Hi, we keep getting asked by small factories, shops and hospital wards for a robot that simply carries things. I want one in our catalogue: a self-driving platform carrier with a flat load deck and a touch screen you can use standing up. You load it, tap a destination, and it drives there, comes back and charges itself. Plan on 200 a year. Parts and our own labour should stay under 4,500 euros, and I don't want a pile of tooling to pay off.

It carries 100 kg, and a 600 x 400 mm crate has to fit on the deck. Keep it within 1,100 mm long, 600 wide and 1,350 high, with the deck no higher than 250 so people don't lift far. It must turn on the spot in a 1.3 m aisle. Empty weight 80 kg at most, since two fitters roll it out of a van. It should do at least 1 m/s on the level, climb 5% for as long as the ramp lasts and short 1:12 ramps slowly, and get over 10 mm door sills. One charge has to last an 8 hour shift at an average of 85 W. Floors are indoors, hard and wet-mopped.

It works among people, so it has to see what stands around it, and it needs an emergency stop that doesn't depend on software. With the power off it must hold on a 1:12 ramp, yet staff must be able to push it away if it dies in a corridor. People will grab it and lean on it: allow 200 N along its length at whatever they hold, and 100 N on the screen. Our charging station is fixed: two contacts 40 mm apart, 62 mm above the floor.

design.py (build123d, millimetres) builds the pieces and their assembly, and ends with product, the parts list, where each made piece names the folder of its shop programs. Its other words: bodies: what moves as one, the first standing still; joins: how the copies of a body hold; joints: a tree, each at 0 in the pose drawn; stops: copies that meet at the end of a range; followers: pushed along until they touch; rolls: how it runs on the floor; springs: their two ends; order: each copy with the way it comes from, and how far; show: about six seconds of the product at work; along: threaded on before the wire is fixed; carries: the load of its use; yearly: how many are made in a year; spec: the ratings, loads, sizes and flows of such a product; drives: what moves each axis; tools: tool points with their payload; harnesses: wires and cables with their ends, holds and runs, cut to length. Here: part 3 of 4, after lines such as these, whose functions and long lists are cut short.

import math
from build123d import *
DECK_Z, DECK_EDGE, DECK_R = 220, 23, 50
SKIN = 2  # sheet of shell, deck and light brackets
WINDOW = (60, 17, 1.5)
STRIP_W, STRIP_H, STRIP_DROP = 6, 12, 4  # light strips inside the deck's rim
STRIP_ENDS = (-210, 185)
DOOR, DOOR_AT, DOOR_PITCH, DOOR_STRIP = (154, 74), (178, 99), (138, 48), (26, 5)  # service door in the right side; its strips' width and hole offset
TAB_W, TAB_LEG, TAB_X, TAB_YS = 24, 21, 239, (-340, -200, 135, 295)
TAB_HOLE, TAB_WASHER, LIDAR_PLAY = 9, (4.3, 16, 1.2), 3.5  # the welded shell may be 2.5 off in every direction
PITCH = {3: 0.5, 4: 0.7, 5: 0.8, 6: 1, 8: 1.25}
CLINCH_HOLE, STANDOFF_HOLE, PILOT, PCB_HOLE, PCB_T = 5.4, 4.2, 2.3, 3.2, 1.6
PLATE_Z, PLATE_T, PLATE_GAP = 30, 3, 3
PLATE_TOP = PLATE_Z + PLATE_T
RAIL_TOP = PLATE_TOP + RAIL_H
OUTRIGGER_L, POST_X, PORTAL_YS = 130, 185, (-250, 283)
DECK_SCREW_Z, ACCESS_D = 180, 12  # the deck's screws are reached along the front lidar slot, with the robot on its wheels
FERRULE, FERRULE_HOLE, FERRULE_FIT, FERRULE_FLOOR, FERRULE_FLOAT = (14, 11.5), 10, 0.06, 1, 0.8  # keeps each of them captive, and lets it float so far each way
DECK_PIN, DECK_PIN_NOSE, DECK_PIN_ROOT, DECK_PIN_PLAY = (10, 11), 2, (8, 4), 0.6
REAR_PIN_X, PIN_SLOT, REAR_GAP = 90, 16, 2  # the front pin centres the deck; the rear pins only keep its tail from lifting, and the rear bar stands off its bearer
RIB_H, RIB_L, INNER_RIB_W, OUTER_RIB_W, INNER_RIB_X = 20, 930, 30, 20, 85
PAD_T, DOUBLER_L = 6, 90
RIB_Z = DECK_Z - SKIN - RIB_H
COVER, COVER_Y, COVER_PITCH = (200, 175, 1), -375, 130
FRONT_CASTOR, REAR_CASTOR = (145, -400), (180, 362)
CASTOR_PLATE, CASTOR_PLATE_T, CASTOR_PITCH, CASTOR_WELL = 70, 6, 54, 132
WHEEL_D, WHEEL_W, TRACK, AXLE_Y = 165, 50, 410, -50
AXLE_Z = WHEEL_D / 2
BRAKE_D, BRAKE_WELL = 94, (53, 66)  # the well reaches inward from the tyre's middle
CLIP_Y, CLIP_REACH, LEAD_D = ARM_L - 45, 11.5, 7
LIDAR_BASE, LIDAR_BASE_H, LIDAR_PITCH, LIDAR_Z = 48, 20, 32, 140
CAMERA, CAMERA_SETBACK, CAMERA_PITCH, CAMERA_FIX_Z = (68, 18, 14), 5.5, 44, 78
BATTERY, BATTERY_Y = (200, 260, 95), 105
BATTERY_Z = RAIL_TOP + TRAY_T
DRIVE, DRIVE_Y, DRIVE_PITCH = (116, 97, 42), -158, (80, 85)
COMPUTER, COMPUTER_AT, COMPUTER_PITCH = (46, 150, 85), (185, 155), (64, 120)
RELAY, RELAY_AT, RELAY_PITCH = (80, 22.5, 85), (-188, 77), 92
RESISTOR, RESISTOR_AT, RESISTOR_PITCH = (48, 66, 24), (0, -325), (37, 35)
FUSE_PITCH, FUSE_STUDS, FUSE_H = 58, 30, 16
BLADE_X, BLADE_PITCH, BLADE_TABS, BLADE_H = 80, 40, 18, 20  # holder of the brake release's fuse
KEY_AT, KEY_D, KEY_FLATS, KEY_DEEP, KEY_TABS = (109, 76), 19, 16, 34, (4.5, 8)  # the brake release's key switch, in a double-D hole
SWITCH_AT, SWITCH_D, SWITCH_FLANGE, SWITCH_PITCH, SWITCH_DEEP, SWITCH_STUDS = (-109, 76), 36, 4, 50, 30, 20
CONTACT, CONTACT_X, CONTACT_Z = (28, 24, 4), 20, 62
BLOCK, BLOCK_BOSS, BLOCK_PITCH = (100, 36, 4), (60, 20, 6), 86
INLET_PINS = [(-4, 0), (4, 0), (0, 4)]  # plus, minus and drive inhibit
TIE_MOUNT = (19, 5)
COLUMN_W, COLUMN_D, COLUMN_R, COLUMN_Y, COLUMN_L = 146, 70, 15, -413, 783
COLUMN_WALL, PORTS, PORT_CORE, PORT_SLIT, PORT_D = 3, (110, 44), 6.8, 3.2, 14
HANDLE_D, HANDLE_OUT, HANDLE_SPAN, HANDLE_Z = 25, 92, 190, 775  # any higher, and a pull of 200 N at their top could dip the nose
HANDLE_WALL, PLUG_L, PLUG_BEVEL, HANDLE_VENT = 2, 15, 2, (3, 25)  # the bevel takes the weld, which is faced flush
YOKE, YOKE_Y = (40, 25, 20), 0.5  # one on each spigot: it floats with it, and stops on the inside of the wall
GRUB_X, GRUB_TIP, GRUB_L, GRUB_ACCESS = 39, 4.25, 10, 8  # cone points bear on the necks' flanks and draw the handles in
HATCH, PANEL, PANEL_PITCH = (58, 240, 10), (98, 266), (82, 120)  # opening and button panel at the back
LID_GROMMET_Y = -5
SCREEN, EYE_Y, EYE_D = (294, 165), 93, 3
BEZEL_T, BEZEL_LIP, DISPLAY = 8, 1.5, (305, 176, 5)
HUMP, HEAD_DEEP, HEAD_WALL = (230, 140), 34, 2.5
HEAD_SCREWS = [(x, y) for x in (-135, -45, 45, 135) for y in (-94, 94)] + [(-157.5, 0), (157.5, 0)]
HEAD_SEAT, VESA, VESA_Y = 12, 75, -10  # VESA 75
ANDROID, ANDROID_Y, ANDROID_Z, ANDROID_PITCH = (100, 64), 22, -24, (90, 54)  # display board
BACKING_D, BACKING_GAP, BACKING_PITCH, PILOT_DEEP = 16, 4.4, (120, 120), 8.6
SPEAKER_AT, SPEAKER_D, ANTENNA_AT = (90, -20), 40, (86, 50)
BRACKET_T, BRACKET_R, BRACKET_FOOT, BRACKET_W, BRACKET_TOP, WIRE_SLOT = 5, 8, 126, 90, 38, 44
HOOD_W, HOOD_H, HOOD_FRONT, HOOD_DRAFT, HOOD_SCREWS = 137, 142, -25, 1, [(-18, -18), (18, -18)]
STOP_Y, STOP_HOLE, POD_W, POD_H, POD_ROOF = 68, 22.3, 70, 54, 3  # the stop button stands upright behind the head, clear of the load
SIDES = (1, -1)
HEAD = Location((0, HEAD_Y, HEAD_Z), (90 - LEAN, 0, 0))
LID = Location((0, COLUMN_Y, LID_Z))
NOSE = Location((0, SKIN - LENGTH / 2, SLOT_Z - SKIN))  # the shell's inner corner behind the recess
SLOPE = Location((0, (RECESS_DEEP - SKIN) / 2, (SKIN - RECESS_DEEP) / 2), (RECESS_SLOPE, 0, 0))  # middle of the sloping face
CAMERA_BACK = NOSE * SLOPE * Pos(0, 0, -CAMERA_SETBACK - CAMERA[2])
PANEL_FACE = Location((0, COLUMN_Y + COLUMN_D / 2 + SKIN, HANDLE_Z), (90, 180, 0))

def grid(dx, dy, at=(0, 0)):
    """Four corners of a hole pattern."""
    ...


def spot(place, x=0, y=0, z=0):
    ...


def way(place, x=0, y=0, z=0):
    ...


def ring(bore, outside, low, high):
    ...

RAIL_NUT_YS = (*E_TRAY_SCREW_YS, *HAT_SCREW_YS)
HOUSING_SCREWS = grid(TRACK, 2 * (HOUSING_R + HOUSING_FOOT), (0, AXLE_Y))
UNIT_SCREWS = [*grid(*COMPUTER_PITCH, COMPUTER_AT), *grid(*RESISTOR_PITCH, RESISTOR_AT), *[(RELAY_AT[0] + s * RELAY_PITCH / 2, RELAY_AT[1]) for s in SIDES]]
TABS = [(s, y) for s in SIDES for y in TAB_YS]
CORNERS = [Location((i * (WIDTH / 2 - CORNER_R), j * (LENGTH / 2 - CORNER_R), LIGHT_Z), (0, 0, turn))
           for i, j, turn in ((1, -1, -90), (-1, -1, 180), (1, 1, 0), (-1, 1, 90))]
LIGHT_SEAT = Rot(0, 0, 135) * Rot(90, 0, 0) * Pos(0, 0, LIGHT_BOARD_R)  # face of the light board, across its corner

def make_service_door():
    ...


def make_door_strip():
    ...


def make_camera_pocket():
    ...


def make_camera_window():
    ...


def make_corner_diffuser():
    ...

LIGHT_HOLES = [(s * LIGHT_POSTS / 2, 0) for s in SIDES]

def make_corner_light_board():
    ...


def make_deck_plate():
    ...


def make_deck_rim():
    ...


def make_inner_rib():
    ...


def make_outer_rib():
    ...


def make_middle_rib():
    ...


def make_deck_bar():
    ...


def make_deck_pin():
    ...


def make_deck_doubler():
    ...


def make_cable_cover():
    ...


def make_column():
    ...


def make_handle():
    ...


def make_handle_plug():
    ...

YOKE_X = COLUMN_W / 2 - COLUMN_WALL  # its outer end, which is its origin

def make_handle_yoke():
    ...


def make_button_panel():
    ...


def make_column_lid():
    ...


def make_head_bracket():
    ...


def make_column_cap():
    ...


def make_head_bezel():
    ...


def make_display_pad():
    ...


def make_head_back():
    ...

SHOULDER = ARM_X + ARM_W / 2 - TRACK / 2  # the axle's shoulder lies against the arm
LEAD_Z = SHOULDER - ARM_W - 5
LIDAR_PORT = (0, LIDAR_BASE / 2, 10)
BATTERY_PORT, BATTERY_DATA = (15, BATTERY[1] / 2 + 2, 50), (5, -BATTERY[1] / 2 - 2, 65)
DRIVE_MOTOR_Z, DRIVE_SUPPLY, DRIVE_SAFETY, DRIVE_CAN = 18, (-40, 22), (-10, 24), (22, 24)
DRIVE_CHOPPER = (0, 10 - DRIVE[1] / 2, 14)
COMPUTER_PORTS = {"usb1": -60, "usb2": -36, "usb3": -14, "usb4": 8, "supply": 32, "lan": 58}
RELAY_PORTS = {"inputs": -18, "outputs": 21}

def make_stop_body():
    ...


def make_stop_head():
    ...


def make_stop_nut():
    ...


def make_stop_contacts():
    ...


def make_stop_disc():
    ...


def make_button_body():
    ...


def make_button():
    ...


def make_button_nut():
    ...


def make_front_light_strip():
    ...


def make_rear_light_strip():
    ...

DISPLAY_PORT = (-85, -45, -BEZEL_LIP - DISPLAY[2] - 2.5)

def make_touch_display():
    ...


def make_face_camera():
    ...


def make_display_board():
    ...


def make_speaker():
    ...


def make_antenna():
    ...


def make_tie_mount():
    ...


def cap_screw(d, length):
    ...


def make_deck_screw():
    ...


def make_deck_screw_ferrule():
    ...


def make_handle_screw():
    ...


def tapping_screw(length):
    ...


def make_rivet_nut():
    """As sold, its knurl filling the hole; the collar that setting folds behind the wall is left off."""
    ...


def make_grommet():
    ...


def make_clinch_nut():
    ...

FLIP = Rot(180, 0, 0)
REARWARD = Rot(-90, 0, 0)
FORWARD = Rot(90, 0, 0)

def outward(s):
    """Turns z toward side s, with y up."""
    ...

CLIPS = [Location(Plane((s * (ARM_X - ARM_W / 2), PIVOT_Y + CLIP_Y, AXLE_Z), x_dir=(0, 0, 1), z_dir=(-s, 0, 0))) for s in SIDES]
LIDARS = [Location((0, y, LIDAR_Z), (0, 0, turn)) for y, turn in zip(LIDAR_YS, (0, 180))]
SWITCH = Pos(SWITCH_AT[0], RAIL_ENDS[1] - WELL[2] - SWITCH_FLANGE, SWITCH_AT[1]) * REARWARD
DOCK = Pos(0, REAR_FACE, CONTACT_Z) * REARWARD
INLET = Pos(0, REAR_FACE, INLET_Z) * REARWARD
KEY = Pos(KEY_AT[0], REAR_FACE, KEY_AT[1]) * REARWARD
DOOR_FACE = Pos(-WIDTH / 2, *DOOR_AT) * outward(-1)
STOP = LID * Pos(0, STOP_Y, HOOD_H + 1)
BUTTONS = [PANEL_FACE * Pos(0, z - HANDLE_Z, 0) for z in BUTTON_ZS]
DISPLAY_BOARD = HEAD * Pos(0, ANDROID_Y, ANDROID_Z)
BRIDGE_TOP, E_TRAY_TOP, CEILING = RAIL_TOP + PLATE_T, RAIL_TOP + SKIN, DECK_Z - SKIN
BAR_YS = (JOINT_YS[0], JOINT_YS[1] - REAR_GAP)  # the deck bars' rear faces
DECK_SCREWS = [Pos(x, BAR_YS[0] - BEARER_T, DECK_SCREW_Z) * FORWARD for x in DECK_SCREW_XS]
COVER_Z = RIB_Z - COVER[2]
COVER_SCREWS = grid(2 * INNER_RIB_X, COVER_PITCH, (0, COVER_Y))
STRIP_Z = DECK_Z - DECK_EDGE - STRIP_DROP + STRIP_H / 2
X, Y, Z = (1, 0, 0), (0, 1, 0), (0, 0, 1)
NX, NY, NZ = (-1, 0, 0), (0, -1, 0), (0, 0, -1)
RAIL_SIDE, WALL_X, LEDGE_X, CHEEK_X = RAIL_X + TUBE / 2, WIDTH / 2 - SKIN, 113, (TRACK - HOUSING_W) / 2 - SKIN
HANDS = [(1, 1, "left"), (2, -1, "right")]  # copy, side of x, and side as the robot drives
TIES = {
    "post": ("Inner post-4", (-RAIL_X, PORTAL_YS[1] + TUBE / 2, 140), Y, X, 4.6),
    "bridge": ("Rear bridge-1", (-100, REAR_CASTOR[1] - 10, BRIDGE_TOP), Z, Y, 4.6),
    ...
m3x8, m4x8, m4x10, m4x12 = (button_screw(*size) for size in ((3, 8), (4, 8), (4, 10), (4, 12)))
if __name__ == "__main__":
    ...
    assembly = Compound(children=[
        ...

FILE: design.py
        *[Location((s * TAB_X, y, PLATE_Z)) * FLIP * ring(*TAB_WASHER[:2], 0, TAB_WASHER[2]) for s, y in TABS],  # Shell washer
        *[Location((s * TAB_X, y, PLATE_Z - TAB_WASHER[2])) * FLIP * m4x10 for s, y in TABS],  # Shell screw
        DOOR_FACE * Pos(0, 0, -SKIN) * make_service_door(),  # Service door-1
        *[DOOR_FACE * Location((s * DOOR_PITCH[0] / 2, 0, -2 * SKIN), (0, 0, 90 - 90 * s)) * make_door_strip() for s in SIDES],  # Door strip
        *[DOOR_FACE * Pos(x, y, -2 * SKIN) * FLIP * make_clinch_nut() for x, y in grid(*DOOR_PITCH)],  # Door nut
        *[DOOR_FACE * Pos(x, y) * m4x8 for x, y in grid(*DOOR_PITCH)],  # Door screw
        NOSE * make_camera_pocket(),  # Camera pocket-1
        NOSE * SLOPE * Pos(0, 0, -WINDOW[2]) * make_camera_window(),  # Camera window-1
        *[place * make_corner_diffuser() for place in CORNERS],  # Corner diffuser
        *[place * LIGHT_SEAT * Pos(0, 0, -PCB_T) * make_corner_light_board() for place in CORNERS],  # Corner light board
        *[place * LIGHT_SEAT * Pos(x, y, -PCB_T) * FLIP * tapping_screw(9.5) for place in CORNERS for x, y in LIGHT_HOLES],  # Diffuser screw

        Location((0, 0, CEILING)) * make_deck_plate(),  # Deck plate-1
        Location((0, 0, (CEILING + DECK_Z - DECK_EDGE) / 2)) * make_deck_rim(),  # Deck rim-1
        *[Location((s * INNER_RIB_X, 0, RIB_Z + RIB_H / 2)) * make_inner_rib() for s in SIDES],  # Inner rib
        *[Location((s * POST_X, 0, RIB_Z + RIB_H / 2)) * make_outer_rib() for s in SIDES],  # Outer rib
        Location((0, 0, RIB_Z + RIB_H / 2)) * make_middle_rib(),  # Middle rib-1
        *[Location((0, y, DECK_SCREW_Z)) * FORWARD * make_deck_bar() for y in BAR_YS],  # Deck bar
        Location((0, BAR_YS[0], DECK_SCREW_Z)) * REARWARD * make_deck_pin(),  # Deck pin-1
        *[Location((s * REAR_PIN_X, BAR_YS[1], DECK_SCREW_Z)) * REARWARD * make_deck_pin() for s in SIDES],  # Deck pin
        Location((0, COLUMN_Y, CEILING - PAD_T)) * make_deck_doubler(),  # Deck doubler-1
        *[place * make_deck_screw_ferrule() for place in DECK_SCREWS],  # Deck screw ferrule
        *[place * Pos(0, 0, FERRULE_FLOOR) * make_deck_screw() for place in DECK_SCREWS],  # Deck screw
        *[place * make_grommet() for place in (Location((0, COLUMN_Y, DECK_Z)), LID * Pos(0, LID_GROMMET_Y))],  # Grommet
        *[Location((x, y, RIB_Z)) * FLIP * make_rivet_nut() for x, y in COVER_SCREWS],  # Rib nut
        Location((0, 0, STRIP_Z)) * make_front_light_strip(),  # Front light strip-1
        Location((0, 0, STRIP_Z)) * make_rear_light_strip(),  # Rear light strip-1
        Location((0, COVER_Y, COVER_Z)) * make_cable_cover(),  # Cable cover-1
        *[Location((x, y, COVER_Z)) * FLIP * m4x12 for x, y in COVER_SCREWS],  # Cover screw

        Location((0, COLUMN_Y, DECK_Z)) * make_column(),  # Column-1
        *[Location((x, y, CEILING - PAD_T)) * FLIP * cap_screw(8, 30) for x, y in grid(*PORTS, (0, COLUMN_Y))],  # Column screw
        *[Location((s * COLUMN_W / 2, COLUMN_Y, HANDLE_Z), (0, 0, 90 - 90 * s)) * make_handle() for s in SIDES],  # Handle
        *[Location((s * (COLUMN_W / 2 + PLUG_L), COLUMN_Y, HANDLE_Z + k * HANDLE_SPAN / 2)) * outward(-s) * make_handle_plug() for s in SIDES for k in SIDES],  # Handle plug
        *[Location((s * YOKE_X, COLUMN_Y, HANDLE_Z + k * HANDLE_SPAN / 2), (0, 90 - 90 * s, 0)) * make_handle_yoke() for s in SIDES for k in SIDES],  # Handle yoke
        *[Location((x, COLUMN_Y + GRUB_TIP + GRUB_L, z)) * REARWARD * make_handle_screw() for x, z in grid(2 * GRUB_X, HANDLE_SPAN, (0, HANDLE_Z))],  # Handle screw
        PANEL_FACE * Pos(0, 0, -SKIN) * make_button_panel(),  # Button panel-1
        *[PANEL_FACE * place * Pos(0, 0, -SKIN) * make_rivet_nut() for place in GridLocations(*PANEL_PITCH, 2, 3)],  # Column nut
        *[PANEL_FACE * place * m4x12 for place in GridLocations(*PANEL_PITCH, 2, 3)],  # Panel screw
        STOP * make_stop_disc(),  # Stop disc-1
        STOP * make_stop_body(),  # Stop body-1
        STOP * make_stop_head(),  # Stop head-1
        STOP * Pos(0, 0, -POD_ROOF - 1) * make_stop_nut(),  # Stop nut-1
        STOP * make_stop_contacts(),  # Stop contacts-1
        *[place * make_button_body() for place in BUTTONS],  # Button body
        *[place * make_button() for place in BUTTONS],  # Button
        *[place * Pos(0, 0, -SKIN) * FLIP * make_button_nut() for place in BUTTONS],  # Button nut

        LID * Pos(0, 0, -SKIN) * make_column_lid(),  # Column lid-1
        LID * make_head_bracket(),  # Head bracket-1
        *[LID * Pos(s * PORTS[0] / 2, PORTS[1] / 2, BRACKET_T) * cap_screw(8, 25) for s in SIDES],  # Lid screw
        LID * make_column_cap(),  # Column cap-1
        *[HEAD * Pos(x, y, -HEAD_DEEP - BRACKET_T - PLATE_T) * FLIP * m4x8 for x, y in HOOD_SCREWS],  # Cap screw

        HEAD * make_head_back(),  # Head back-1
        HEAD * make_head_bezel(),  # Head bezel-1
        HEAD * make_touch_display(),  # Touch display-1
        *[HEAD * Pos(x, y, -BEZEL_LIP - DISPLAY[2] - BACKING_GAP) * make_display_pad() for x, y in grid(*BACKING_PITCH)],  # Display pad
        HEAD * Pos(0, EYE_Y, -BEZEL_LIP - 1) * make_face_camera(),  # Face camera-1
        DISPLAY_BOARD * make_display_board(),  # Display board-1
        *[DISPLAY_BOARD * Pos(x, y, PCB_T) * tapping_screw(9.5) for x, y in grid(*ANDROID_PITCH)],  # Boss screw
        HEAD * Pos(*SPEAKER_AT, HEAD_WALL - HEAD_DEEP + 1) * FLIP * make_speaker(),  # Speaker-1
        *[HEAD * Pos(s * ANTENNA_AT[0], ANTENNA_AT[1], HEAD_WALL - HEAD_DEEP) * make_antenna() for s in SIDES],  # Antenna
        *[HEAD * Pos(x, y, -BEZEL_T) * FLIP * ring(3, 4, -4, 0) for x, y in HEAD_SCREWS],  # Bezel insert
        *[HEAD * Pos(x, y, -HEAD_SEAT) * FLIP * m3x8 for x, y in HEAD_SCREWS],  # Bezel screw
        *[HEAD * Pos(x, y, -HEAD_DEEP) * FLIP * ring(4, 5, -6, 0) for x, y in grid(VESA, VESA, (0, VESA_Y))],  # Mount insert
        *[HEAD * Pos(x, y, -HEAD_DEEP - BRACKET_T) * FLIP * m4x12 for x, y in grid(VESA, VESA, (0, VESA_Y))],  # Mount screw
        *[Location(Plane(at, x_dir=along, z_dir=out)) * make_tie_mount() for _, at, out, along, _ in TIES.values()],  # Tie mount
    ])


# ---- Wiring
# Battery rail, 25.6 V: pack, 30 A fuse, main switch, power board. From there:
#   drive rail, 10 A: 15 A fuse, motor relay, servo drive; each of its channels feeds a hub motor and reads its Hall sensors and encoder by the motor's lead;
#     above 31 V its chopper puts up to 200 W into the braking resistor
#   logic rail, 3.5 A: 5 A fuse and a solid-state switch, which the power button turns on and the control board holds; it feeds the computer, the 12 V converter and
#     the stop rail, 1.5 A: 2 A fuse, safety relay, the drive's logic and both brakes (0.5 A each to lift, then held at half the voltage)
#   charge rail, 8 A: dock contacts or charge socket, blocking diodes, 10 A fuse; it needs no logic, and the pack can't feed the contacts
# 12 V, 3 A, from the converter, a 2 A fuse each: display board (it feeds display, face camera and speaker) and control board (it makes its own 3.3 V and switches the lights)
# 5 V, 0.4 A each, from the computer's USB ports: both lidars and the depth camera
# Stop button: two of its contacts go to the safety relay. Within 20 ms, and without software, it opens the drive's two STO inputs and the supply of the brakes and the
#   motor relay's coil; it stays open until the reset button is pressed. The control board reads the drive rail, and so finds a welded motor relay
# Release rail, 1.1 A: from the pack's side of the main fuse through a 2 A fuse of its own to the key switch in the rear panel, so that a robot that is off, isolated or
#   has blown a fuse can be pushed; if the pack itself has cut out, 24 V at the charge socket feeds it through the main switch. The key stays where it is turned. One pole feeds the
#   brakes through the stop button's third contact, so that the stop button always brakes; the other takes the return from the safety relay and gives it to the brakes,
#   so that the drive is dead until the key is back and the reset button pressed. The control board reads both poles, and won't drive if one is stuck or bridged
# Hand charger: its plug links pins 2 and 3 of the socket, which holds the motor relay off without software; the control board reads that link and the charger's voltage
# The pack's gauge reports charge and current by CAN; at 5% the control board shuts the computer down and lets go of the logic rail
# The circuit floats: as is usual on battery trucks, neither pole is tied to the frame, so that one chafed wire makes no short

def harness(name, after, ends, runs, **conductors):
    """Its holds are the tie mounts that its runs name."""
    named = [stop for run in runs for stop in (run["via"] if isinstance(run, dict) else run)]
    holds = {tie: {"tie": f"Tie mount-{k}", "at": tuple(Vector(at) + Vector(out) * (TIE_MOUNT[1] + d / 2)), "along": along}
             for k, (tie, (_, at, out, along, d)) in enumerate(TIES.items(), 1) if tie in named}
    for tie, more in conductors.pop("holds", {}).items():
        holds[tie] = {**holds.get(tie, {}), **more}
    return {"name": name, "after": after, "ends": ends, "holds": holds, "runs": runs, **conductors}


def plug(on, by, at, out, row=X, place=Location(), **more):
    return {"on": on, "by": by, "at": spot(place, *at), "out": way(place, *out), "row": way(place, *row), **more}


def power(ref, **more):
    return {"board": "Power board-1", "ref": ref, **more}


def control(ref, **more):
    return {"board": "Control board-1", "ref": ref, **more}


def computer(port, by, **more):
    return plug("Computer-1", by, (COMPUTER_AT[0], COMPUTER_AT[1] + COMPUTER_PORTS[port], PLATE_TOP + COMPUTER[2]), Z, **more)


def drive_top(at, by):
    return plug("Servo drive-1", by, (at[0], DRIVE_Y + at[1], E_TRAY_TOP + DRIVE[2]), Z)


def relay(port, pins):
    return plug("Safety relay-1", f"pluggable 3.81 {pins}", (RELAY_AT[0] + RELAY_PORTS[port], RELAY_AT[1], PLATE_TOP + RELAY[2]), Z)


def fuse_stud(s, out):
    return plug("Main fuse-1", "ring M5", (s * FUSE_STUDS / 2, REAR_CASTOR[1], BRIDGE_TOP + FUSE_H), out, Z, after=BASE_WIRED)


def blade_tab(s):
    return plug("Release fuse-1", "spade 6.3", (BLADE_X + s * BLADE_TABS / 2, REAR_CASTOR[1], BRIDGE_TOP + BLADE_H), Z, Y, after=BASE_WIRED)


def key_pole(x, s):
    return plug("Release switch-1", "solder", (x, s * KEY_TABS[1] / 2, -KEY_DEEP), NZ, X, KEY, pitch=KEY_TABS[0])


def switch_stud(s):
    return plug("Main switch-1", "ring M5", spot(SWITCH, s * SWITCH_STUDS / 2, 0, -SWITCH_DEEP), Z, NY)


def display_socket(by, x, y, z, out, row=X, **more):
    return plug("Display board-1", by, (x, y, PCB_T + z), out, row, DISPLAY_BOARD, **more)


def closed(after, *ties):
    return {tie: {"after": after} for tie in ties}


def covered(cover, *via):
    return {"via": list(via), "cover": cover}


def usb(a, b):
    return {"kind": "USB cable", "d": 4, "from": a, "to": b, "amps": 0.4}


def lamps(net, board, *ends):
    """A pair of wires from a board to each lamp."""
    return [[rail, f"{board}.{2 * k + pin}", f"{lamp}.{pin}", f"AWG24 {colour}", 0.35 if net == "STRIPS" else 0.05]
            for k, lamp in enumerate(ends) for pin, rail, colour in ((1, "+12V", "yellow"), (2, net, "blue"))]


BASE_WIRED, ANY_PORT, LABELLED = "Strap screw-2", "any USB port will do", "labelled; both have the same pins"
MOTOR_CORES = [("U", "yellow 1 mm2", 6), ("V", "green 1 mm2", 6), ("W", "blue 1 mm2", 6), ("SENSOR_5V", "red", 0.1), ("SENSOR_0V", "black", 0.1),
               ("HALL_U", "orange", 0.01), ("HALL_V", "brown", 0.01), ("HALL_W", "violet", 0.01), ("ENC_A", "white", 0.01), ("ENC_B", "grey", 0.01)]
LINK = [("+12V", "AWG22 yellow", 0.4), ("GND", "AWG22 black", 1), ("VBRAKE", "AWG22 red", 1), ("BRAKE", "AWG22 brown", 1),
        *[(net, "AWG26 white", 0.01) for net in ("KEEP_ON", "BRAKE_EN", "PRECHARGE_EN", "MOTOR_EN")],
        *[(net, "AWG26 grey", 0.01) for net in ("SAFE_S", "DRIVE_S", "VBAT_S", "DOCK_S", "POWER")], ("STRIPS", "AWG22 blue", 0.7),
        *[(net, "AWG26 grey", 0.01) for net in ("LIFT_S", "BRAKE_S", "CHARGER_S", "INHIBIT_S")]]
COLUMN_WIRES = [("HEAD_12V", "head.1", "AWG20 yellow", 1.1), ("GND", "head.2", "AWG20 black", 1.1),
                ("S11", "stop in.1", "AWG24 red", 0.05), ("S12", "stop out.1", "AWG24 orange", 0.05),
                ("S21", "stop in.2", "AWG24 violet", 0.05), ("S22", "stop out.2", "AWG24 blue", 0.05),
                ("RELEASE", "stop in.3", "AWG24 brown", 1.1), ("LIFT", "stop out.3", "AWG24 yellow", 1.1),
                ("BUTTON", "wake.1", "AWG24 green", 0.01), ("GND", "wake.2", "AWG24 black", 0.01),
                ("S33", "reset.1", "AWG24 white", 0.05), ("S34", "reset.2", "AWG24 grey", 0.05)]
SAFETY_WIRES = [*[(net, f"inputs.{pin}", "AWG24 white", 0.05) for pin, net in enumerate(("S33", "S34", "S22", "S21", "S12", "S11"), 1)],
                ("RUN", "inputs.7", "AWG24 black", 0.1), ("VSTOP", "inputs.8", "AWG24 red", 0.1),
                ("VSTOP", "outputs.1", "AWG24 red", 0.02), ("VSTOP", "outputs.3", "AWG24 red", 0.02), ("VSTOP", "outputs.5", "AWG24 red", 1.2),
                ("VSTOP", "drive.1", "AWG24 red", 0.15), ("SAFE", "outputs.6", "AWG24 orange", 1.2), ("GND", "drive.2", "AWG24 black", 0.15)]
RELEASE_WIRES = [("RELEASE", "feed.2", "AWG22 orange", 1.1), ("RUN", "return.1", "AWG22 white", 0.1),
                 ("GND", "return.2", "AWG22 black", 1.1), ("BRAKE", "return.3", "AWG22 brown", 1.1)]
LAN_JOINT = (-205, 215, 110)  # the column's network cable parts here, behind the door

HARNESSES = [
    harness("Supply", "Isolator screw-2",
            {"pack": plug("Battery-1", "XT60", BATTERY_PORT, Y, place=Pos(0, BATTERY_Y, BATTERY_Z), after=BASE_WIRED), "fuse": fuse_stud(1, NY), "switch": switch_stud(-1),
             "inlet": power("J1", after=BASE_WIRED)},
            [["pack", 115, "fuse"], ["pack", 110, "post", 120, "right post", 90, "inlet"], ["switch", 120, (-115, 410, 124), "bridge", 115, "right post"]],
            holds=closed(BASE_WIRED, "post", "right post", "bridge"),
            wires=[["PACK", "pack.2", "fuse.1", "AWG12 red silicone", 13], ["GND", "pack.1", "inlet.1", "AWG12 black silicone", 13],
                   ["VBAT", "switch.1", "inlet.2", "AWG12 red silicone", 13]]),
    harness("Fuse link", "Isolator screw-2", {"fuse": fuse_stud(-1, NX), "switch": switch_stud(1)}, [["fuse", 150, (-85, 405, 134), "switch"]],
            wires=[["FUSED", "fuse.1", "switch.1", "AWG12 red silicone", 13]]),
    harness("Release feed", BASE_WIRED,
            {"stud": plug("Main fuse-1", "ring M5", (FUSE_STUDS / 2, REAR_CASTOR[1], BRIDGE_TOP + FUSE_H + 1), X, Z), "fuse": blade_tab(-1)}, [["stud", 105, "fuse"]],
            wires=[["PACK", "stud.1", "fuse.1", "AWG12 red silicone", 1.1]]),
    harness("Brake release", "Release switch nut-1",
            {"feed": key_pole(KEY_TABS[0] / 2, -1), "return": key_pole(0, 1), "fuse": blade_tab(1), "pwr": power("J10", after=BASE_WIRED)},
            [["return", 110, "release 1", 95, "release 2", 132, "release 3", 128, "release 4", 65, "pwr"], ["feed", 103, "release 1"], ["fuse", 60, "release 1"]],
            wires=[["VRELEASE", "fuse.1", "feed.1", "AWG22 red", 1.1], *[[net, f"pwr.{pin}", *rest] for pin, (net, *rest) in enumerate(RELEASE_WIRES, 1)]]),
    harness("Charging", "Contact nut-2",
            {**{f"{side} dock": plug(f"Contact screw-{k}", "ring M4", spot(DOCK, s * CONTACT_X, 0, -BLOCK_BOSS[2] - 3.2), (-0.8 * s, 0, 0.6), NY) for k, s, side in HANDS},
             "socket": plug("Charge socket-1", "solder", (0, 0, -24), NZ, X, INLET, after="Inlet screw-2",
                            pins={str(pin): spot(INLET, *at, -24) for pin, at in enumerate(INLET_PINS, 1)}),
             "dock": power("J3", after=BASE_WIRED), "charger": power("J9", after=BASE_WIRED)},
            [["left dock", 95, "hat", 180, "charge bridge", 100, "charge post", 70, "dock"], ["right dock", 85, "hat"], ["socket", 75, "hat"], ["charge post", 85, "charger"]],
            holds=closed(BASE_WIRED, "hat", "charge bridge", "charge post"),
            wires=[["DOCK", "left dock.1", "dock.2", "AWG16 orange silicone", 8], ["GND", "right dock.1", "dock.1", "AWG16 black silicone", 8],
                   ["CHARGER", "socket.1", "charger.3", "AWG18 orange", 5], ["GND", "socket.2", "charger.2", "AWG18 black", 5],
                   ["INHIBIT", "socket.3", "charger.1", "AWG20 white", 0.01]]),
    harness("Drive supply", BASE_WIRED, {"outlet": power("J2"), "drive": drive_top(DRIVE_SUPPLY, "XT60")}, [covered("sleeve", "outlet", 110, "right ledge", 145, "tray", 125, "drive")],
            wires=[["VDRIVE", "outlet.2", "drive.2", "AWG12 red silicone", 10], ["GND", "outlet.1", "drive.1", "AWG12 black silicone", 10]]),
    harness("Resistor lead", BASE_WIRED,
            {"drive": plug("Servo drive-1", "pluggable 5.08 2", DRIVE_CHOPPER, NY, place=Pos(0, DRIVE_Y, E_TRAY_TOP)),
             "resistor": plug("Braking resistor-1", "lead", (0, RESISTOR[1] / 2, RESISTOR[2] / 2), Y, place=Pos(*RESISTOR_AT, PLATE_TOP))},
            [["drive", 110, "resistor"]], wires=[[net, f"drive.{pin}", f"resistor.{pin}", "AWG18 white silicone", 4] for pin, net in ((1, "CHOPPER_P"), (2, "CHOPPER_N"))]),
    harness("Computer supply", BASE_WIRED,
            {"outlet": power("J4"), "pc": computer("supply", "pluggable 5.08 2"), "pc lan": computer("lan", "RJ45"),
             "joint": {"by": "RJ45", "at": LAN_JOINT, "out": Y, "row": X, "mates": "Column.joint", "after": "@top"}},
            [["outlet", 135, "right portal", 127, "left portal", 175, "pc"], ["joint", 170, "right portal"], ["left portal", 180, "pc lan"]],
            wires=[["VLOGIC", "outlet.1", "pc.1", "AWG18 red", 1.3], ["GND", "outlet.2", "pc.2", "AWG18 black", 1.3]],
            cables=[{"kind": "Cat6", "d": 5, "from": "pc lan", "to": "joint"}]),
    harness("Board link", BASE_WIRED, {"pwr": power("J5"), "ctl": control("J1")}, [covered("sleeve", "pwr", 140, "link", 185, (-97, -55, 105), "ctl")],
            wires=[[net, f"pwr.{pin}", f"ctl.{pin}", wire, amps] for pin, (net, wire, amps) in enumerate(LINK, 1)]),
    harness("Safety", BASE_WIRED, {"pwr": power("J7"), "inputs": relay("inputs", 8), "outputs": relay("outputs", 6), "drive": drive_top(DRIVE_SAFETY, "JST XH 4")},
            [["pwr", 55, "relay", 60, "inputs"], ["relay", 65, "outputs"], ["relay", 145, "cheek 1"], covered("sleeve", "cheek 1", 67, "cheek 2", 210, "drive")],
            wires=[*[[net, f"pwr.{pin}", *rest] for pin, (net, *rest) in enumerate(SAFETY_WIRES, 1)],
                   ["STO1", "outputs.2", "drive.3", "AWG24 yellow", 0.02], ["STO2", "outputs.4", "drive.4", "AWG24 violet", 0.02]]),
    *[harness(name, BASE_WIRED, {"ctl": control(ref, keyed=LABELLED), "unit": end}, [covered("twisted", "ctl", length, "unit")],
              wires=[[net, f"ctl.{pin}", f"unit.{pin}", f"AWG24 {colour}", 0.05] for pin, net, colour in ((1, "CANH", "yellow"), (2, "CANL", "green"), (3, "GND", "black"))])
      for name, ref, length, end in (("CAN", "J2", 75, drive_top(DRIVE_CAN, "JST XH 3")),
                                     ("Gauge", "J4", 60, plug("Battery-1", "JST XH 3", BATTERY_DATA, NY, place=Pos(0, BATTERY_Y, BATTERY_Z))))],
    *[harness(f"{side.title()} brake lead", BASE_WIRED,
              {"coil": plug(f"Hub brake-{k}", "lead", (s * (TRACK / 2 + SHOULDER + 1), AXLE_Y, AXLE_Z + BRAKE_D / 2 - 7), (-s, 0, 0), Y), "ctl": control(f"J{6 + k}", keyed=LABELLED)},
              [covered("sleeve", "coil", 80, f"{side} arm", 140, "ctl")],
              wires=[["VBRAKE", "ctl.1", "coil.1", "AWG24 red flex", 0.5], ["BRAKE", "ctl.2", "coil.2", "AWG24 brown flex", 0.5]])
      for k, s, side in HANDS],
    *[harness(f"{side.title()} motor lead", BASE_WIRED,
              {"motor": plug(f"Hub axle-{k}", "lead", (s * (TRACK / 2 + LEAD_Z), AXLE_Y - 12, AXLE_Z), NY),
               "drive": plug("Servo drive-1", "Mini-Fit 2x5", (s * DRIVE[0] / 2, DRIVE_Y, E_TRAY_TOP + DRIVE_MOTOR_Z), (s, 0, 0), Y)},
              [["motor", 33, "clip", 105, "drive"]], holds={"clip": {"by": f"Lead clip-{k}", "at": spot(CLIPS[k - 1], z=LEAD_D / 2 + 1.2), "along": Y}},
              cables=[{"kind": "10x0.14 screened robot cable", "d": LEAD_D, "from": "motor", "to": "drive",
                       "cores": [[f"{net}{k}", str(pin), str(pin), colour, amps] for pin, (net, colour, amps) in enumerate(MOTOR_CORES, 1)]}])
      for k, s, side in HANDS],
    harness("Control USB", BASE_WIRED, {"pc": computer("usb1", "USB-A", keyed=ANY_PORT), "ctl": control("J3")}, [["pc", 170, (140, 80, 160), "left ledge", 155, (90, -55, 135), "ctl"]],
            cables=[{"kind": "4x0.08 screened USB cable", "d": 4, "from": "pc", "to": "ctl",
                     "cores": [["USB_DM", "2", "2", "white", 0.01], ["USB_DP", "3", "3", "green", 0.01], ["GND", "4", "4", "black", 0.01]]}]),
    harness("Front sensors", BASE_WIRED,
            {"lidar": plug("Lidar-1", "USB-C", LIDAR_PORT, Y, place=LIDARS[0], keyed=ANY_PORT),
             "depth": plug("Depth camera-1", "USB-C", (CAMERA[0] / 2, 0, CAMERA[2] / 2), X, Y, CAMERA_BACK, exit=Y, keyed=ANY_PORT),
             "port 2": computer("usb2", "USB-A", keyed=ANY_PORT), "port 3": computer("usb3", "USB-A", keyed=ANY_PORT)},
            [["lidar", 165, "rail 1", 82, "rail 2", 122, "rail 3", 105, "brace", 230, (138, 105, 110), (160, 119, 168), "port 2"],
             ["depth", 50, "camera", 165, "rail 1"], ["brace", 250, (138, 126, 105), (160, 141, 168), "port 3"]],
            cables=[usb("port 2", "lidar"), usb("port 3", "depth")]),
    harness("Rear lidar", BASE_WIRED, {"lidar": plug("Lidar-2", "USB-C", LIDAR_PORT, Y, place=LIDARS[1]), "pc": computer("usb4", "USB-A", keyed=ANY_PORT)},
            [["lidar", 150, "left post", 190, "pc"]], cables=[usb("pc", "lidar")]),
    *[harness(f"{side.title()} corner lights", "Diffuser screw-8",
              {"front": {"board": f"Corner light board-{k}", "ref": "J1"}, "rear": {"board": f"Corner light board-{k + 2}", "ref": "J1"},
               "ctl": control(f"J{4 + k}", after="Shell screw-8", keyed=LABELLED)},
              [["front", 125, f"{side} wall 1", 142, f"{side} wall 2", 141, f"{side} wall 3", 122, (s * 245, 5, 152), (s * 228, 22, 163), f"{side} housing"],
               ["rear", 125, f"{side} wall 6", 127, f"{side} wall 5", 126, f"{side} wall 4", 110, f"{side} housing"],
               covered("sleeve", f"{side} housing", 205, (s * 115, -10, 150), (s * 90, -42, 145), "ctl")],
              holds=closed("Shell screw-8", f"{side} housing"), wires=lamps("CORNERS", "ctl", "front", "rear"))
      for k, s, side in HANDS],
    harness("Deck lights", "Column screw-4",
            {"front": plug("Front light strip-1", "lead", (STRIP_W / 2 - WALL_X, STRIP_ENDS[0], STRIP_Z + 3), Y, Z),
             "rear": plug("Rear light strip-1", "lead", (STRIP_W / 2 - WALL_X, STRIP_ENDS[1], STRIP_Z + 3), NY, Z), "pwr": power("J8", after="@top")},
            [["front", 98, "strip 1", 112, "strip 2", 82, "strip 3", 78, (-240, 120, 211), "strip 4"], ["rear", 70, "strip 4"], covered("sleeve", "strip 4", 180, (-204, 135, 185), "pwr")],
            wires=lamps("STRIPS", "pwr", "front", "rear")),
    harness("Column", "Lid screw-2",
            {"head lan": display_socket("RJ45", -10, -ANDROID[1] / 2, 6.75, NY), "head": display_socket("Micro-Fit 2x1", 12, -ANDROID[1] / 2, 3.5, NY),
             **{name: plug("Stop contacts-1", "ferrule", (0, -29.5 / 2, z), NY, X, STOP, pitch=10) for name, z in (("stop in", -25), ("stop out", -39))},
             **{name: plug(f"Button body-{k}", "solder", (0, 0, -37), NZ, X, BUTTONS[k - 1], pitch=9.5) for k, name in enumerate(("reset", "wake"), 1)},
             "pwr": power("J6", after="@top"), "joint": {"by": "RJ45", "at": LAN_JOINT, "out": NY, "row": X, "mates": "Computer supply.joint", "after": "@top"}},
            [["head lan", 255, "column 1", 132, "column 2"], ["head", 265, "column 1"],
             *[covered("twisted", name, 363, (s * 26, -382, 1100), (s * 32, -387, 1070), (s * 8, -398, 1040), (s * 4, -412, 1010), "column 1") for name, s in (("stop in", 1), ("stop out", -1))],
             *[covered("twisted", name, length, "column 2") for name, length in (("reset", 165), ("wake", 130))],
             covered("braid", "column 2", 610, (0, -422, 260), "deck 1", 132, "deck 2", 132, "deck 3", 132, "deck 4", 115, "inner rib", 102, "outer rib"),
             covered("sleeve", "outer rib", 160, "pwr"), ["outer rib", 120, "joint"]],
            holds=closed("Mount screw-4", "column 1", "column 2"),
            wires=[[net, f"pwr.{pin}", *rest] for pin, (net, *rest) in enumerate(COLUMN_WIRES, 1)],
            cables=[{"kind": "Cat6", "d": 5, "from": "joint", "to": "head lan"}]),
    harness("Display cable", "Boss screw-4",
            {"board": display_socket("DF13 2x15", -ANDROID[0] / 2, 0, 2.5, NX, Y), "panel": plug("Touch display-1", "DF13 2x15", DISPLAY_PORT, Y, X, HEAD)},
            [["board", 110, "panel"]], cables=[{"kind": "eDP and touch data cable", "d": 3.5, "from": "board", "to": "panel", "amps": 0.6}]),
    harness("Face camera lead", "Boss screw-4",
            {"board": display_socket("FFC 10", 0, ANDROID[1] / 2, 2.5, Y), "eye": plug("Face camera-1", "lead", (0, EYE_Y - 2, -BEZEL_LIP - 5), NZ, X, HEAD)},
            [["board", 62, "eye"]], cables=[{"kind": "FFC 10-way 0.5 pitch", "from": "board", "to": "eye", "amps": 0.1}]),
    harness("Speaker lead", "Boss screw-4",
            {"board": display_socket("JST PH 2", ANDROID[0] / 2, -10, 3, X, Y),
             "coil": plug("Speaker-1", "lead", (SPEAKER_AT[0], SPEAKER_AT[1] + 13, HEAD_WALL - HEAD_DEEP + 4.5), Z, X, HEAD)},
            [["board", 55, "coil"]], wires=[["SPEAKER_P", "board.1", "coil.1", "AWG28 red", 0.5], ["SPEAKER_N", "board.2", "coil.2", "AWG28 black", 0.5]]),
    *[harness(f"{side.title()} antenna lead", "Boss screw-4",
              {"board": display_socket("U.FL", s * 40, 18, 0, Z, Y, exit=(s, 0, 0), keyed="either way round"),
               "aerial": plug(f"Antenna-{k}", "lead", (s * (ANTENNA_AT[0] - 10), ANTENNA_AT[1] - 3, HEAD_WALL - HEAD_DEEP + 1.2), (-s, 0, 0), Y, HEAD)},
              [["board", 40, "aerial"]], cables=[{"kind": "coax", "d": 1.13, "from": "board", "to": "aerial"}])
      for k, s, side in HANDS],
]


# ---- Lists for the product

def copies(piece, count, first=1):
    return [f"{piece}-{k}" for k in range(first, first + count)]


def share(piece, each, k):
    """The copies that belong to the k-th of several like units."""
    return copies(piece, each, each * (k - 1) + 1)


def put(names, come=None, travel=30):
    return {"put": [names] if isinstance(names, str) else names, **({"from": come, "travel": travel} if come else {})}


def stick(*hosts, off=8, beyond=()):
    """Steps that stick the tie mounts on these pieces."""
    return [{"put": [f"Tie mount-{k}"], "path": [tuple(off * v for v in out), *beyond]}
            for k, (host, _, out, _, _) in enumerate(TIES.values(), 1) if host in hosts or host.rpartition("-")[0] in hosts]


def made(material, finish, *names):
    return {name: {"folder": name.lower().replace(" ", "_"), "material": material, "finish": finish} for name in names}


def standard(size, *names):
    return {name: {"bought": size} for name in names}


def unit(name, material, finish, grams, **more):
    return {"bought": name, "material": material, "finish": finish, "grams": grams, **more}


def threads(d, places, start, end, male=False, pitch=None):
    return [{"male": male, "d": d, "pitch": pitch or PITCH[d], "from": [x, y, start], "to": [x, y, end]} for x, y in places]


def hinge(name, on, at, axis, **more):
    return {"name": name, "type": "hinge", "on": on, "moves": name, "at": at, "axis": axis, **more}


def stator_parts(k):
    return [f"Hub axle-{k}", f"Hub stator-{k}", f"Hub encoder-{k}", f"Hub brake-{k}", *share("Hub bearing inner", 2, k)]


def rotor_parts(k):
    return [f"Hub shell-{k}", f"Hub magnets-{k}", f"Hub cover-{k}", f"Hub brake disc-{k}", f"Tyre-{k}", *share("Hub bearing outer", 2, k)]


def castor_parts(k):
    return [f"Castor plate-{k}", f"Castor fork-{k}", f"Castor wheels-{k}"]


def drive_steps(k, s, side):
    """The arm goes nose first through the front portal; its castor then comes up through the base plate."""
    return [
        {"group": f"{side} drive", "steps": [
            put(f"Swing arm-{k}"), put(f"Pivot sleeve-{k}", (s, 0, 0), 40), put(f"Pivot bush-{2 * k - 1}", X), put(f"Pivot bush-{2 * k}", NX),
            put(stator_parts(k) + rotor_parts(k), NZ, 130), put(f"Axle cap-{k}", NZ, 90), put(share("Axle screw", 2, k), NZ, 90),
            put(f"Lead clip-{k}", (-s, 0, 0)), put(f"Clip screw-{k}", (-s, 0, 0))]},
        {"put": [f"@{side} drive"], "path": [(0, 0, 45), (4 * s, 0, 0), (0, 185, 0), (0, 0, 170)]},
        put(f"Pivot pin-{k}", (s, 0, 0), 90), put(f"Circlip-{k}", (-s, 0, 0), 20),
        {"group": f"{side} castor", "steps": [put(castor_parts(k)), put(f"Castor shoe-{k}", Z), put(share("Castor screw", 4, k), Z)]},
        put(f"@{side} castor", NZ, 80), put(share("Shoe screw", 2, k), Z, 40),
        {"group": f"{side} housing", "steps": [put(f"Wheel housing-{k}"), put(f"Inner cheek-{k}", (-s, 0, 0)), put(f"Outer cheek-{k}", (s, 0, 0))]},
        put(f"@{side} housing", Z, 170), put(share("Housing screw", 2, k), Z, 170)]


def handle_steps(k, s):
    """The handle hangs in the column's holes; its yokes come in by the opening at the back and slide onto the spigots."""
    return [put(f"@handle {k}", (s, 0, 0), 50), {"put": share("Handle yoke", 2, k), "path": [(s * (YOKE[0] / 2 - YOKE_X), 0, 0), (0, COLUMN_D, 0)]},
            put(share("Handle screw", 2, k), Y, 40)]


def lidar_steps(k):
    return [{"group": f"lidar {k}", "steps": [put(f"Lidar bracket-{k}"), put(f"Lidar-{k}", Z), put(share("Sensor screw", 4, k), NZ, 70), *stick(f"Lidar bracket-{k}")]},
            put(f"@lidar {k}", Z, 130), put(share("Rail screw", 4, k), Z, 120)]


GREY, DARK, BLUE = "#686a6a paint", "#2b2c2d paint", "#0a96ff plastic"
STEEL, STRONG_STEEL, ALLOY = "mild steel S235", "structural steel S355", "aluminium 5052-H32"
HUB_MOTOR = "servo hub motor 6.5 inch 165 x 50, brushless 24 V 250 W, 6 N m, with Hall sensors, 4096 pulse encoder and spring-applied brake 8 N m"
CASTOR = "twin-wheel AGV castor 63, polyurethane, ball bearings, tapped plate 70 x 70, 120 kg"
STOP_BUTTON = "latching emergency stop switch, 22 mm hole, 40 mm mushroom, three NC blocks, 3 A"
PUSH_BUTTON = "stainless push button switch 19 mm, momentary, two tabs, 5 A"
ISOLATOR = "rotary battery isolator switch 48 V 50 A"
KEY_SWITCH = "key switch 19 mm, two positions, maintained, two change-over contacts, 30 V 4 A"
CAPTIVE_SCREW = "floating captive panel screw M6, hexagon socket, in a knurled press-in ferrule"
BUMP_STOP = "polyurethane bump stop 20 x 12, 90 Shore A, moulded-in washer for M4"
BUTTON_NAMES = ["reset button", "power button"]
CASTOR_NAMES = ["front left", "front right", "rear left", "rear right"]
FRAME_HOSTS = ("Rail", "Outrigger", "Inner post", "Outer post", "Rear bridge", "Battery tray", "Swing arm", "Wheel housing", "Inner cheek")
FLOOR_NUTS = copies("Floor nut", len(UNIT_SCREWS + HOUSING_SCREWS))
RIBS = copies("Inner rib", 2) + copies("Outer rib", 2) + ["Middle rib-1"]
HEAD_OUT, HEAD_IN = way(HEAD, z=1), way(HEAD, z=-1)

WELDS = [  # MAG on the steel frame and deck, TIG on the aluminium shell and the handles; seams that show are ground flush
    *[(c, "Base plate-1") for c in copies("Rail", 2) + copies("Outrigger", 4) + copies("Pivot brace", 4) + copies("Pivot lug", 4) + ["Front panel-1", "Rear panel-1"]],
    *[(f"{tube}-{k}", f"Rail-{2 - k % 2}") for tube in ("Outrigger", "Pivot brace") for k in range(1, 5)],
    *[(c, f"Outrigger-{k}") for k in (1, 2) for c in share("Pivot lug", 2, k)],
    *[(c, "Base plate-1") for c in copies("Spring post", 2)],
    *[(f"Inner post-{k}", f"Rail-{2 - k % 2}") for k in range(1, 5)],
    *[(f"Outer post-{k}", f"Outrigger-{k}") for k in range(1, 5)],
    *[(f"Deck bearer-{k}", c) for k in (1, 2) for c in share("Inner post", 2, k) + share("Outer post", 2, k)],
    *[(f"{piece}-1", rail) for piece in ("Rear bridge", "Front panel", "Rear panel", "Battery tray") for rail in copies("Rail", 2)],
    *[(f"{cheek} cheek-{k}", f"Wheel housing-{k}") for cheek in ("Inner", "Outer") for k in (1, 2)],
    *[(c, "Skirt-1") for c in copies("Shell tab", 8) + copies("Door strip", 2) + ["Front slot floor-1", "Rear slot floor-1"]],
    *[(f"{end} slot wall-1", f"{end} slot floor-1") for end in ("Front", "Rear")],
    *[(c, "Deck plate-1") for c in ["Deck rim-1", "Deck doubler-1"] + RIBS],
    *[("Deck doubler-1", rib) for rib in copies("Inner rib", 2)],
    *[(bar, rib) for bar in copies("Deck bar", 2) for rib in RIBS],
    ("Deck pin-1", "Deck bar-1"), *[(c, "Deck bar-2") for c in copies("Deck pin", 2, 2)],
    *[(c, f"Handle-{k}") for k in (1, 2) for c in share("Handle plug", 2, k)]]
PRESSED = [  # the bushes are sold oversize for an H7 bore; nuts and standoffs are clinched, and the knurled inserts melted in
    *zip(copies("Pivot sleeve", 2), copies("Swing arm", 2)),
    *[(c, f"Pivot sleeve-{k}") for k in (1, 2) for c in share("Pivot bush", 2, k)],
    *[(c, "Battery tray-1") for c in copies("Strap nut", 2)],
    *[(c, "Electronics tray-1") for c in copies("Drive nut", 4) + copies("Control standoff", 4)],
    *[(c, "Base plate-1") for c in copies("Power standoff", 6) + FLOOR_NUTS],
    *[(c, "Rear bridge-1") for c in copies("Bridge nut", 4)],
    *[(c, f"Door strip-{k}") for k in (1, 2) for c in share("Door nut", 2, k)],
    *[(c, "Deck bar-1") for c in copies("Deck screw ferrule", 4)],
    *[(c, "Switch well-1") for c in copies("Well insert", 6)],
    *zip(copies("Shell nut", 8), copies("Shell tab", 8)),
    *[(c, "Head bezel-1") for c in copies("Bezel insert", len(HEAD_SCREWS))],
    *[(c, "Head back-1") for c in copies("Mount insert", 4)]]
RIVETED = [  # blind rivet nuts, set with a pulling tool after coating
    *[(c, f"{tube}-{k}") for tube, piece, each in (("Rail", "Rail nut", len(RAIL_NUT_YS)), ("Inner rib", "Rib nut", 2)) for k in (1, 2) for c in share(piece, each, k)],
    *zip(copies("Buffer nut", 4), copies("Pivot brace", 4)),
    *[(c, "Column-1") for c in copies("Column nut", 6)]]
SNAPPED = [("Grommet-1", "Deck plate-1"), ("Grommet-2", "Column lid-1")]
BONDED = [  # pads, strips, display, antennas and tie mounts stick by adhesive tape
    *[(c, "Skirt-1") for c in copies("Corner diffuser", 4) + ["Camera pocket-1"]],
    ("Camera pocket-1", "Front slot floor-1"), ("Camera window-1", "Camera pocket-1"), ("Battery pad-1", "Battery strap-1"),
    ("Front light strip-1", "Deck rim-1"), ("Rear light strip-1", "Deck rim-1"),
    ("Touch display-1", "Head bezel-1"), ("Face camera-1", "Head bezel-1"),
    *[(c, "Head back-1") for c in ["Speaker-1"] + copies("Antenna", 2) + copies("Display pad", 4)],
    *[(f"Tie mount-{k}", tie[0]) for k, tie in enumerate(TIES.values(), 1)]]

ORDER = [  # every machine screw that carries no current goes in with medium thread locker
    # The frame is welded in a jig; its sheets get their clinch parts first, while the press still reaches them
    put("Base plate-1"), put(copies("Power standoff", 6) + FLOOR_NUTS, NZ),
    *[{"group": sheet, "steps": [put(f"{sheet}-1"), put(nuts, NZ)]}
      for sheet, nuts in (("Rear bridge", copies("Bridge nut", 4)), ("Battery tray", copies("Strap nut", 2)))],
    put(copies("Rail", 2), Z), put(copies("Outrigger", 4) + copies("Pivot brace", 4), Z, 60), put(copies("Pivot lug", 4) + copies("Spring post", 2), Z, 60),
    put(["Front panel-1", "Rear panel-1"], Z, 60), *[put(group, Z, 120) for group in ("@Rear bridge", "@Battery tray")],
    put(copies("Inner post", 4) + copies("Outer post", 4), Z, 60), put(copies("Deck bearer", 2), Z, 40), put(copies("Rail nut", 2 * len(RAIL_NUT_YS)) + copies("Buffer nut", 4), Z),
    # Running gear
    *stick("Pivot brace", beyond=[(50, 0, 0), (0, 0, 120)]), *[put([f"Bump buffer-{k}", f"Buffer washer-{k}"], Z) for k in range(1, 5)], put(copies("Buffer screw", 4), Z),
    *[put(copies(piece, 2), Z, 60) for piece in ("Pitch spring", "Spring cap", "Preload screw")],  # these screws have a nylon locking patch, and are set once it stands on its wheels
    *[step for drive in HANDS for step in drive_steps(*drive)],
    *[put(castor_parts(k), NZ, 70) for k in (3, 4)], put(copies("Castor screw", 8, 9), Z, 40),
    # Electrics and sensors
    *stick(*FRAME_HOSTS),
    {"group": "electronics", "steps": [
        put("Electronics tray-1"), put(copies("Drive nut", 4) + copies("Control standoff", 4), NZ), put(["Servo drive-1", "Control board-1"], Z),
        put(copies("Drive screw", 4) + copies("Board screw", 4), Z, 40), *stick("Electronics tray")]},
    {"put": ["@electronics"], "path": [(0, 0, 35), (0, 25, 0), (0, 0, 100)]}, put(copies("Tray screw", 4), Z),
    put(["Power board-1", "Computer-1", "Main fuse-1", "Release fuse-1", "Safety relay-1", "Braking resistor-1"], Z, 170), *stick("Safety relay"),
    put(copies("Board screw", 6, 5) + copies("Floor screw", len(UNIT_SCREWS)) + copies("Holder screw", 4), Z, 100),
    # Isolator and contact block get their leads on the bench
    {"group": "isolator", "steps": [
        put("Switch well-1"), put(copies("Well insert", 2), NY), put(copies("Well insert", 4, 3), Y),
        put(["Main switch-1", "Main switch knob-1"], NY), put(copies("Isolator screw", 2), NY, 50)]},
    {"put": ["@isolator"], "path": [(0, -6.5, 0), (0, 0, 100)]}, put(copies("Well screw", 4), Y),
    *[{"group": f"contact {k}", "steps": [put(f"Charging contact-{k}"), put(f"Contact screw-{k}", Y), put(f"Contact nut-{k + 4}", NY)]} for k in (1, 2)],
    {"group": "contacts", "steps": [
        put("Contact block-1"), put("@contact 1", Y), put("@contact 2", Y), put(copies("Contact nut", 2), NY), put(copies("Contact nut", 2, 3), NY)]},
    put("@contacts", Y), put(copies("Block screw", 2), Y), put("Charge socket-1", Y), put(copies("Inlet screw", 2), Y),
    put(["Release switch-1", "Release switch lock-1"], Y, 50), {"put": ["Release switch nut-1"], "path": [(0, -KEY_DEEP, 0), (0, 0, 70)]},
    *lidar_steps(1), *lidar_steps(2),
    {"group": "camera", "steps": [put("Camera bracket-1"), put("Depth camera-1", way(SLOPE, z=1)), put(copies("Sensor screw", 2, 9), way(SLOPE, z=-1))]},
    put("@camera", NY), put(copies("Bracket screw", 2), NY),
    put("Battery-1", Z, 120),
    {"group": "strap", "steps": [put("Battery strap-1"), put("Battery pad-1", NZ, 110)]},
    put("@strap", Z, 120), put(copies("Strap screw", 2), Z, 110),
    # Shell: the open skirt is drawn round the slot floors on a jig, and its seam is closed last
    *[{"group": f"door strip {k}", "steps": [put(f"Door strip-{k}"), put(share("Door nut", 2, k), X)]} for k in (1, 2)],
    {"group": "shell", "steps": [
        put("Skirt-1"), put(copies("Shell tab", 8), NZ, 40), put(copies("Shell nut", 8), Z, 170), put("@door strip 1", X), put("@door strip 2", X),
        put(["Front slot floor-1", "Rear slot floor-1"], Z, 40), put(["Front slot wall-1", "Rear slot wall-1"], Z, 40),
        put("Camera pocket-1", way(SLOPE, z=-1)), put("Camera window-1", way(SLOPE, z=1)), *stick("Skirt", off=35, beyond=[(0, 0, -140)]),
        *[put(names, way(place * LIGHT_SEAT, z=-1)) for k, place in enumerate(CORNERS, 1)
          for names in (f"Corner diffuser-{k}", f"Corner light board-{k}", share("Diffuser screw", 2, k))]]},
    put("@shell", Z, 200), put(copies("Shell washer", 8), NZ), put(copies("Shell screw", 8), NZ),
    # Head
    {"group": "screen", "steps": [put("Head bezel-1"), put(copies("Bezel insert", len(HEAD_SCREWS)), HEAD_IN), put(["Touch display-1", "Face camera-1"], HEAD_IN)]},
    {"group": "head", "steps": [
        put("Head back-1"), put(copies("Mount insert", 4), HEAD_IN), put(["Speaker-1"] + copies("Antenna", 2) + copies("Display pad", 4), HEAD_OUT), put("Display board-1", HEAD_OUT),
        put(copies("Boss screw", 4), HEAD_OUT), put("@screen", HEAD_OUT), put(copies("Bezel screw", len(HEAD_SCREWS)), HEAD_IN)]},
    # Deck and column
    *[{"group": f"handle {k}", "steps": [put(f"Handle-{k}"), put(share("Handle plug", 2, k), (-s, 0, 0))]} for k, s, _ in HANDS],

    {"group": "buttons", "steps": [put("Button panel-1"), *[put([f"Button body-{k}", f"Button-{k}"], Y, 50) for k in (1, 2)], put(copies("Button nut", 2), NY, 50)]},
    {"group": "cap", "steps": [
        put("Column cap-1"), put("Stop disc-1", Z), put(["Stop body-1", "Stop head-1"], Z),
        *[{"put": [name], "path": [(0, 0, -drop), (0, -100, 0)]} for name, drop in (("Stop nut-1", 12), ("Stop contacts-1", 3))]]},
    {"group": "top", "steps": [
        put("Deck plate-1"), put("Deck doubler-1", NZ), put(RIBS, NZ), put("Deck rim-1", NZ), put(copies("Deck bar", 2), NZ), put(copies("Deck pin", 3), Y),
        *[put([f"Deck screw ferrule-{k}", f"Deck screw-{k}"], NY) for k in range(1, 5)],
        put(copies("Rib nut", 4), NZ), put("Grommet-1", Z), put(["Front light strip-1", "Rear light strip-1"], NZ), *stick("Deck plate", "Inner rib", "Outer rib"),
        put("Column-1", Z), put(copies("Column screw", 4), NZ, 50), put(copies("Column nut", 6), Y),
        *[step for k, s, _ in HANDS for step in handle_steps(k, s)],
        *stick("Column"), put("Column lid-1", Z), put("Grommet-2", Z), put("Head bracket-1", Z), put(copies("Lid screw", 2), Z, 160),
        put("@head", HEAD_OUT, 60), put(copies("Mount screw", 4), HEAD_IN), put("@buttons", Y, 60), put(copies("Panel screw", 6), Y),
        put("@cap", Y, 80), put(copies("Cap screw", 2), HEAD_IN, 40), put("Cable cover-1", NZ), put(copies("Cover screw", 4), NZ)]},
    # The top is lowered unplugged and slid back onto its pins; its captive screws are run in, and its three plugs go in through the door
    {"put": ["@top"], "path": [(0, -DECK_PIN[1] - 1, 0), (0, 0, 60)]}, put("Service door-1", NX), put(copies("Door screw", 4), NX)]

product = {
    "name": "Platform carrier robot with screen column",
    "yearly": 200,
    "pieces": {
        **made(STEEL, DARK, "Base plate", "Rail", "Outrigger", "Pivot brace", "Outer post", "Inner post", "Deck bearer", "Rear bridge", "Front panel",
               "Rear panel", "Battery tray", "Pivot lug", "Spring post"),
        **made(STRONG_STEEL, GREY, "Deck plate", "Deck rim"),  # a load on one small foot must not dent it
        **made(STEEL, GREY, "Inner rib", "Outer rib", "Middle rib", "Deck bar", "Deck pin", "Deck doubler"),
        **made(STEEL, "zinc steel", "Axle cap", "Castor shoe", "Handle yoke"),
        **made(STRONG_STEEL, "zinc steel", "Head bracket"),
        **made(ALLOY, GREY, "Skirt", "Front slot floor", "Rear slot floor", "Front slot wall", "Rear slot wall", "Shell tab", "Service door", "Door strip",
               "Cable cover", "Button panel", "Column lid"),
        **made(ALLOY, "aluminium", "Battery strap", "Electronics tray", "Lidar bracket", "Camera bracket", "Wheel housing", "Inner cheek", "Outer cheek"),
        **made("aluminium 6063-T6", GREY, "Column"),
        **made("aluminium 6061-T6", "aluminium", "Swing arm"),
        **made("stainless steel 304", GREY, "Handle", "Handle plug"),
        **made("stainless steel 303", "stainless steel", "Pivot pin", "Pivot sleeve"),
        **made("copper", "nickel", "Charging contact"),
        **made("spring steel", "blackened steel", "Pitch spring"),
        **made("acetal (POM)", "black plastic", "Spring cap"),
        **made("foam", "black foam", "Battery pad", "Display pad"),
        **made("PA12", GREY, "Camera pocket"),
        **made("ABS", GREY, "Column cap"),
        **made("PA12", "#232324 paint", "Head bezel", "Head back"),
        **made("PA12", "black plastic", "Contact block", "Switch well"),
        **made("resin", BLUE, "Corner diffuser"),
        **made("acrylic", "#151515 plastic", "Camera window"),  # black to the eye, clear to infrared
        **made("FR4", "green", "Control board", "Power board", "Corner light board"),
        "Hub axle": unit(HUB_MOTOR, "steel", "steel", 190),
        "Hub stator": unit(HUB_MOTOR, "electrical steel and copper", "copper", 1250),
        "Hub encoder": unit(HUB_MOTOR, "FR4", "green plastic", 10),
        "Hub bearing inner": unit(HUB_MOTOR, "bearing steel", "steel", 17),
        "Hub bearing outer": unit(HUB_MOTOR, "bearing steel", "steel", 22),
        "Hub magnets": unit(HUB_MOTOR, "neodymium on steel", "nickel", 500),
        "Hub shell": unit(HUB_MOTOR, "aluminium", "aluminium", 370),
        "Hub cover": unit(HUB_MOTOR, "aluminium", "aluminium", 170),
        "Hub brake": unit(HUB_MOTOR, "steel and copper", "zinc steel", 980),
        "Hub brake disc": unit(HUB_MOTOR, "friction lining", "dark grey plastic", 35),
        "Tyre": unit(HUB_MOTOR, "polyurethane", "#3c3c3c rubber", 400),
        "Castor plate": unit(CASTOR, "zinc steel", "zinc steel", 260, threads=threads(6, grid(CASTOR_PITCH, CASTOR_PITCH), RAIL_TOP, RAIL_TOP - CASTOR_PLATE_T)),
        "Castor fork": unit(CASTOR, "zinc steel", "zinc steel", 300),
        "Castor wheels": unit(CASTOR, "polyurethane on pa6", "#303030 plastic", 190),
        "Battery": unit("LiFePO4 battery pack 25.6 V 30 Ah with BMS protection, thermistor and CAN charge gauge", "abs", "#23405e plastic", 7500),
        "Servo drive": unit("two-channel servo drive 24 V, 2 x 15 A, CANopen, two STO inputs, own logic supply, braking chopper", "aluminium", "black paint", 450),
        "Braking resistor": unit("aluminium-housed resistor 4.7 ohm 100 W, with leads", "aluminium", "aluminium", 115),
        "Safety relay": unit("safety relay 8 to 36 V DC, two channels, monitored reset, three force-guided NO contacts 5 A", "pa6", "yellow plastic", 170),
        "Charge socket": unit("XLR panel socket, D size, 3 poles, 50 V 16 A", "pa6", "black plastic", 12),
        "Computer": unit("fanless navigation computer 24 V 25 W, wide-range input", "aluminium", "#44484c paint", 750),
        "Main fuse": unit("MIDI fuse 30 A 32 V in holder", "pa6", "black plastic", 45),
        "Release fuse": unit("blade fuse 2 A 32 V in holder, two 6.3 tabs", "pa6", "black plastic", 14),
        "Release switch": unit(KEY_SWITCH, "zinc alloy", "chrome", 22, threads=threads(KEY_D, [(0, 0)], 0, -18, True, 1)),
        "Release switch lock": unit(KEY_SWITCH, "zinc alloy", "chrome", 12),
        "Release switch nut": unit(KEY_SWITCH, "nickel brass", "nickel", 4.2, threads=threads(KEY_D, [(0, 0)], 0, 3, False, 1)),
        "Main switch": unit(ISOLATOR, "pa6", "black plastic", 80),
        "Main switch knob": unit(ISOLATOR, "pa6", "red plastic", 8),
        "Lidar": unit("2D time-of-flight lidar 25 m, USB 5 V 2 W", "pc", "#101214 plastic", 110, threads=threads(3, grid(LIDAR_PITCH, LIDAR_PITCH), 0, 8)),
        "Depth camera": unit("infrared depth camera, USB 5 V 2 W", "aluminium", "black paint", 35, threads=threads(3, [(s * CAMERA_PITCH / 2, 0) for s in SIDES], 0, 8)),
        "Front light strip": unit("side-bend LED strip 6 x 12, blue, 12 V 4 W, 1 m", "silicone", BLUE, 85),
        "Rear light strip": unit("side-bend LED strip 6 x 12, blue, 12 V 4 W, 1.05 m", "silicone", BLUE, 90),
        "Touch display": unit("13.3 inch LCD with touch glass, eDP, 5 W", "glass", "#030303 plastic", 480),
        "Face camera": unit("camera module 6 x 6 with lead", "pc", "#050505 plastic", 1),
        "Display board": unit("display board with radio and amplifier, 12 V 6 W", "FR4", "green plastic", 70),
        "Speaker": unit("sealed film loudspeaker 40 mm, 8 ohm, 2 W", "zinc steel", "black", 11),
        "Antenna": unit("self-adhesive Wi-Fi antenna 36 x 12 with lead", "FR4", "black plastic", 1),
        "Stop body": unit(STOP_BUTTON, "pa6", "black plastic", 14, threads=threads(22, [(0, 0)], -13, -0.5, True, 1.5)),
        "Stop head": unit(STOP_BUTTON, "pa6", "red plastic", 14),
        "Stop nut": unit(STOP_BUTTON, "pa6", "grey plastic", 4, threads=threads(22, [(0, 0)], -6, 0, False, 1.5)),
        "Stop contacts": unit(STOP_BUTTON, "pa6", "grey plastic", 28),
        "Stop disc": unit("yellow backing disc 60 x 22.3", "pvc", "yellow plastic", 3),
        "Button body": unit(PUSH_BUTTON, "stainless steel 304", "stainless steel", 21.6, threads=threads(19, [(0, 0)], 0, -16, True, 1)),
        "Button": unit(PUSH_BUTTON, "stainless steel 304", "stainless steel", 3.6),
        "Button nut": unit(PUSH_BUTTON, "nickel brass", "nickel", 4.2, threads=threads(19, [(0, 0)], 0, 3, False, 1)),
        "Pivot bush": unit("flanged plain bush 12 x 14 x 12, flange 20, plastic", "filled pa6 with solid lubricant", "dark grey plastic", 0.9),
        "Circlip": unit("shaft circlip DIN 471 12 x 1, groove 11.5 x 1.1", "spring steel", "blackened spring steel", 0.5, flexible=True),
        "Bump buffer": unit(BUMP_STOP, "polyurethane", "black rubber", 2.8),
        "Buffer washer": unit(BUMP_STOP, "zinc steel", "zinc steel", 0.6),
        "Shell washer": unit("large or penny washer M4, 16 x 1.2, zinc steel", "mild steel", "zinc steel", 1.8),
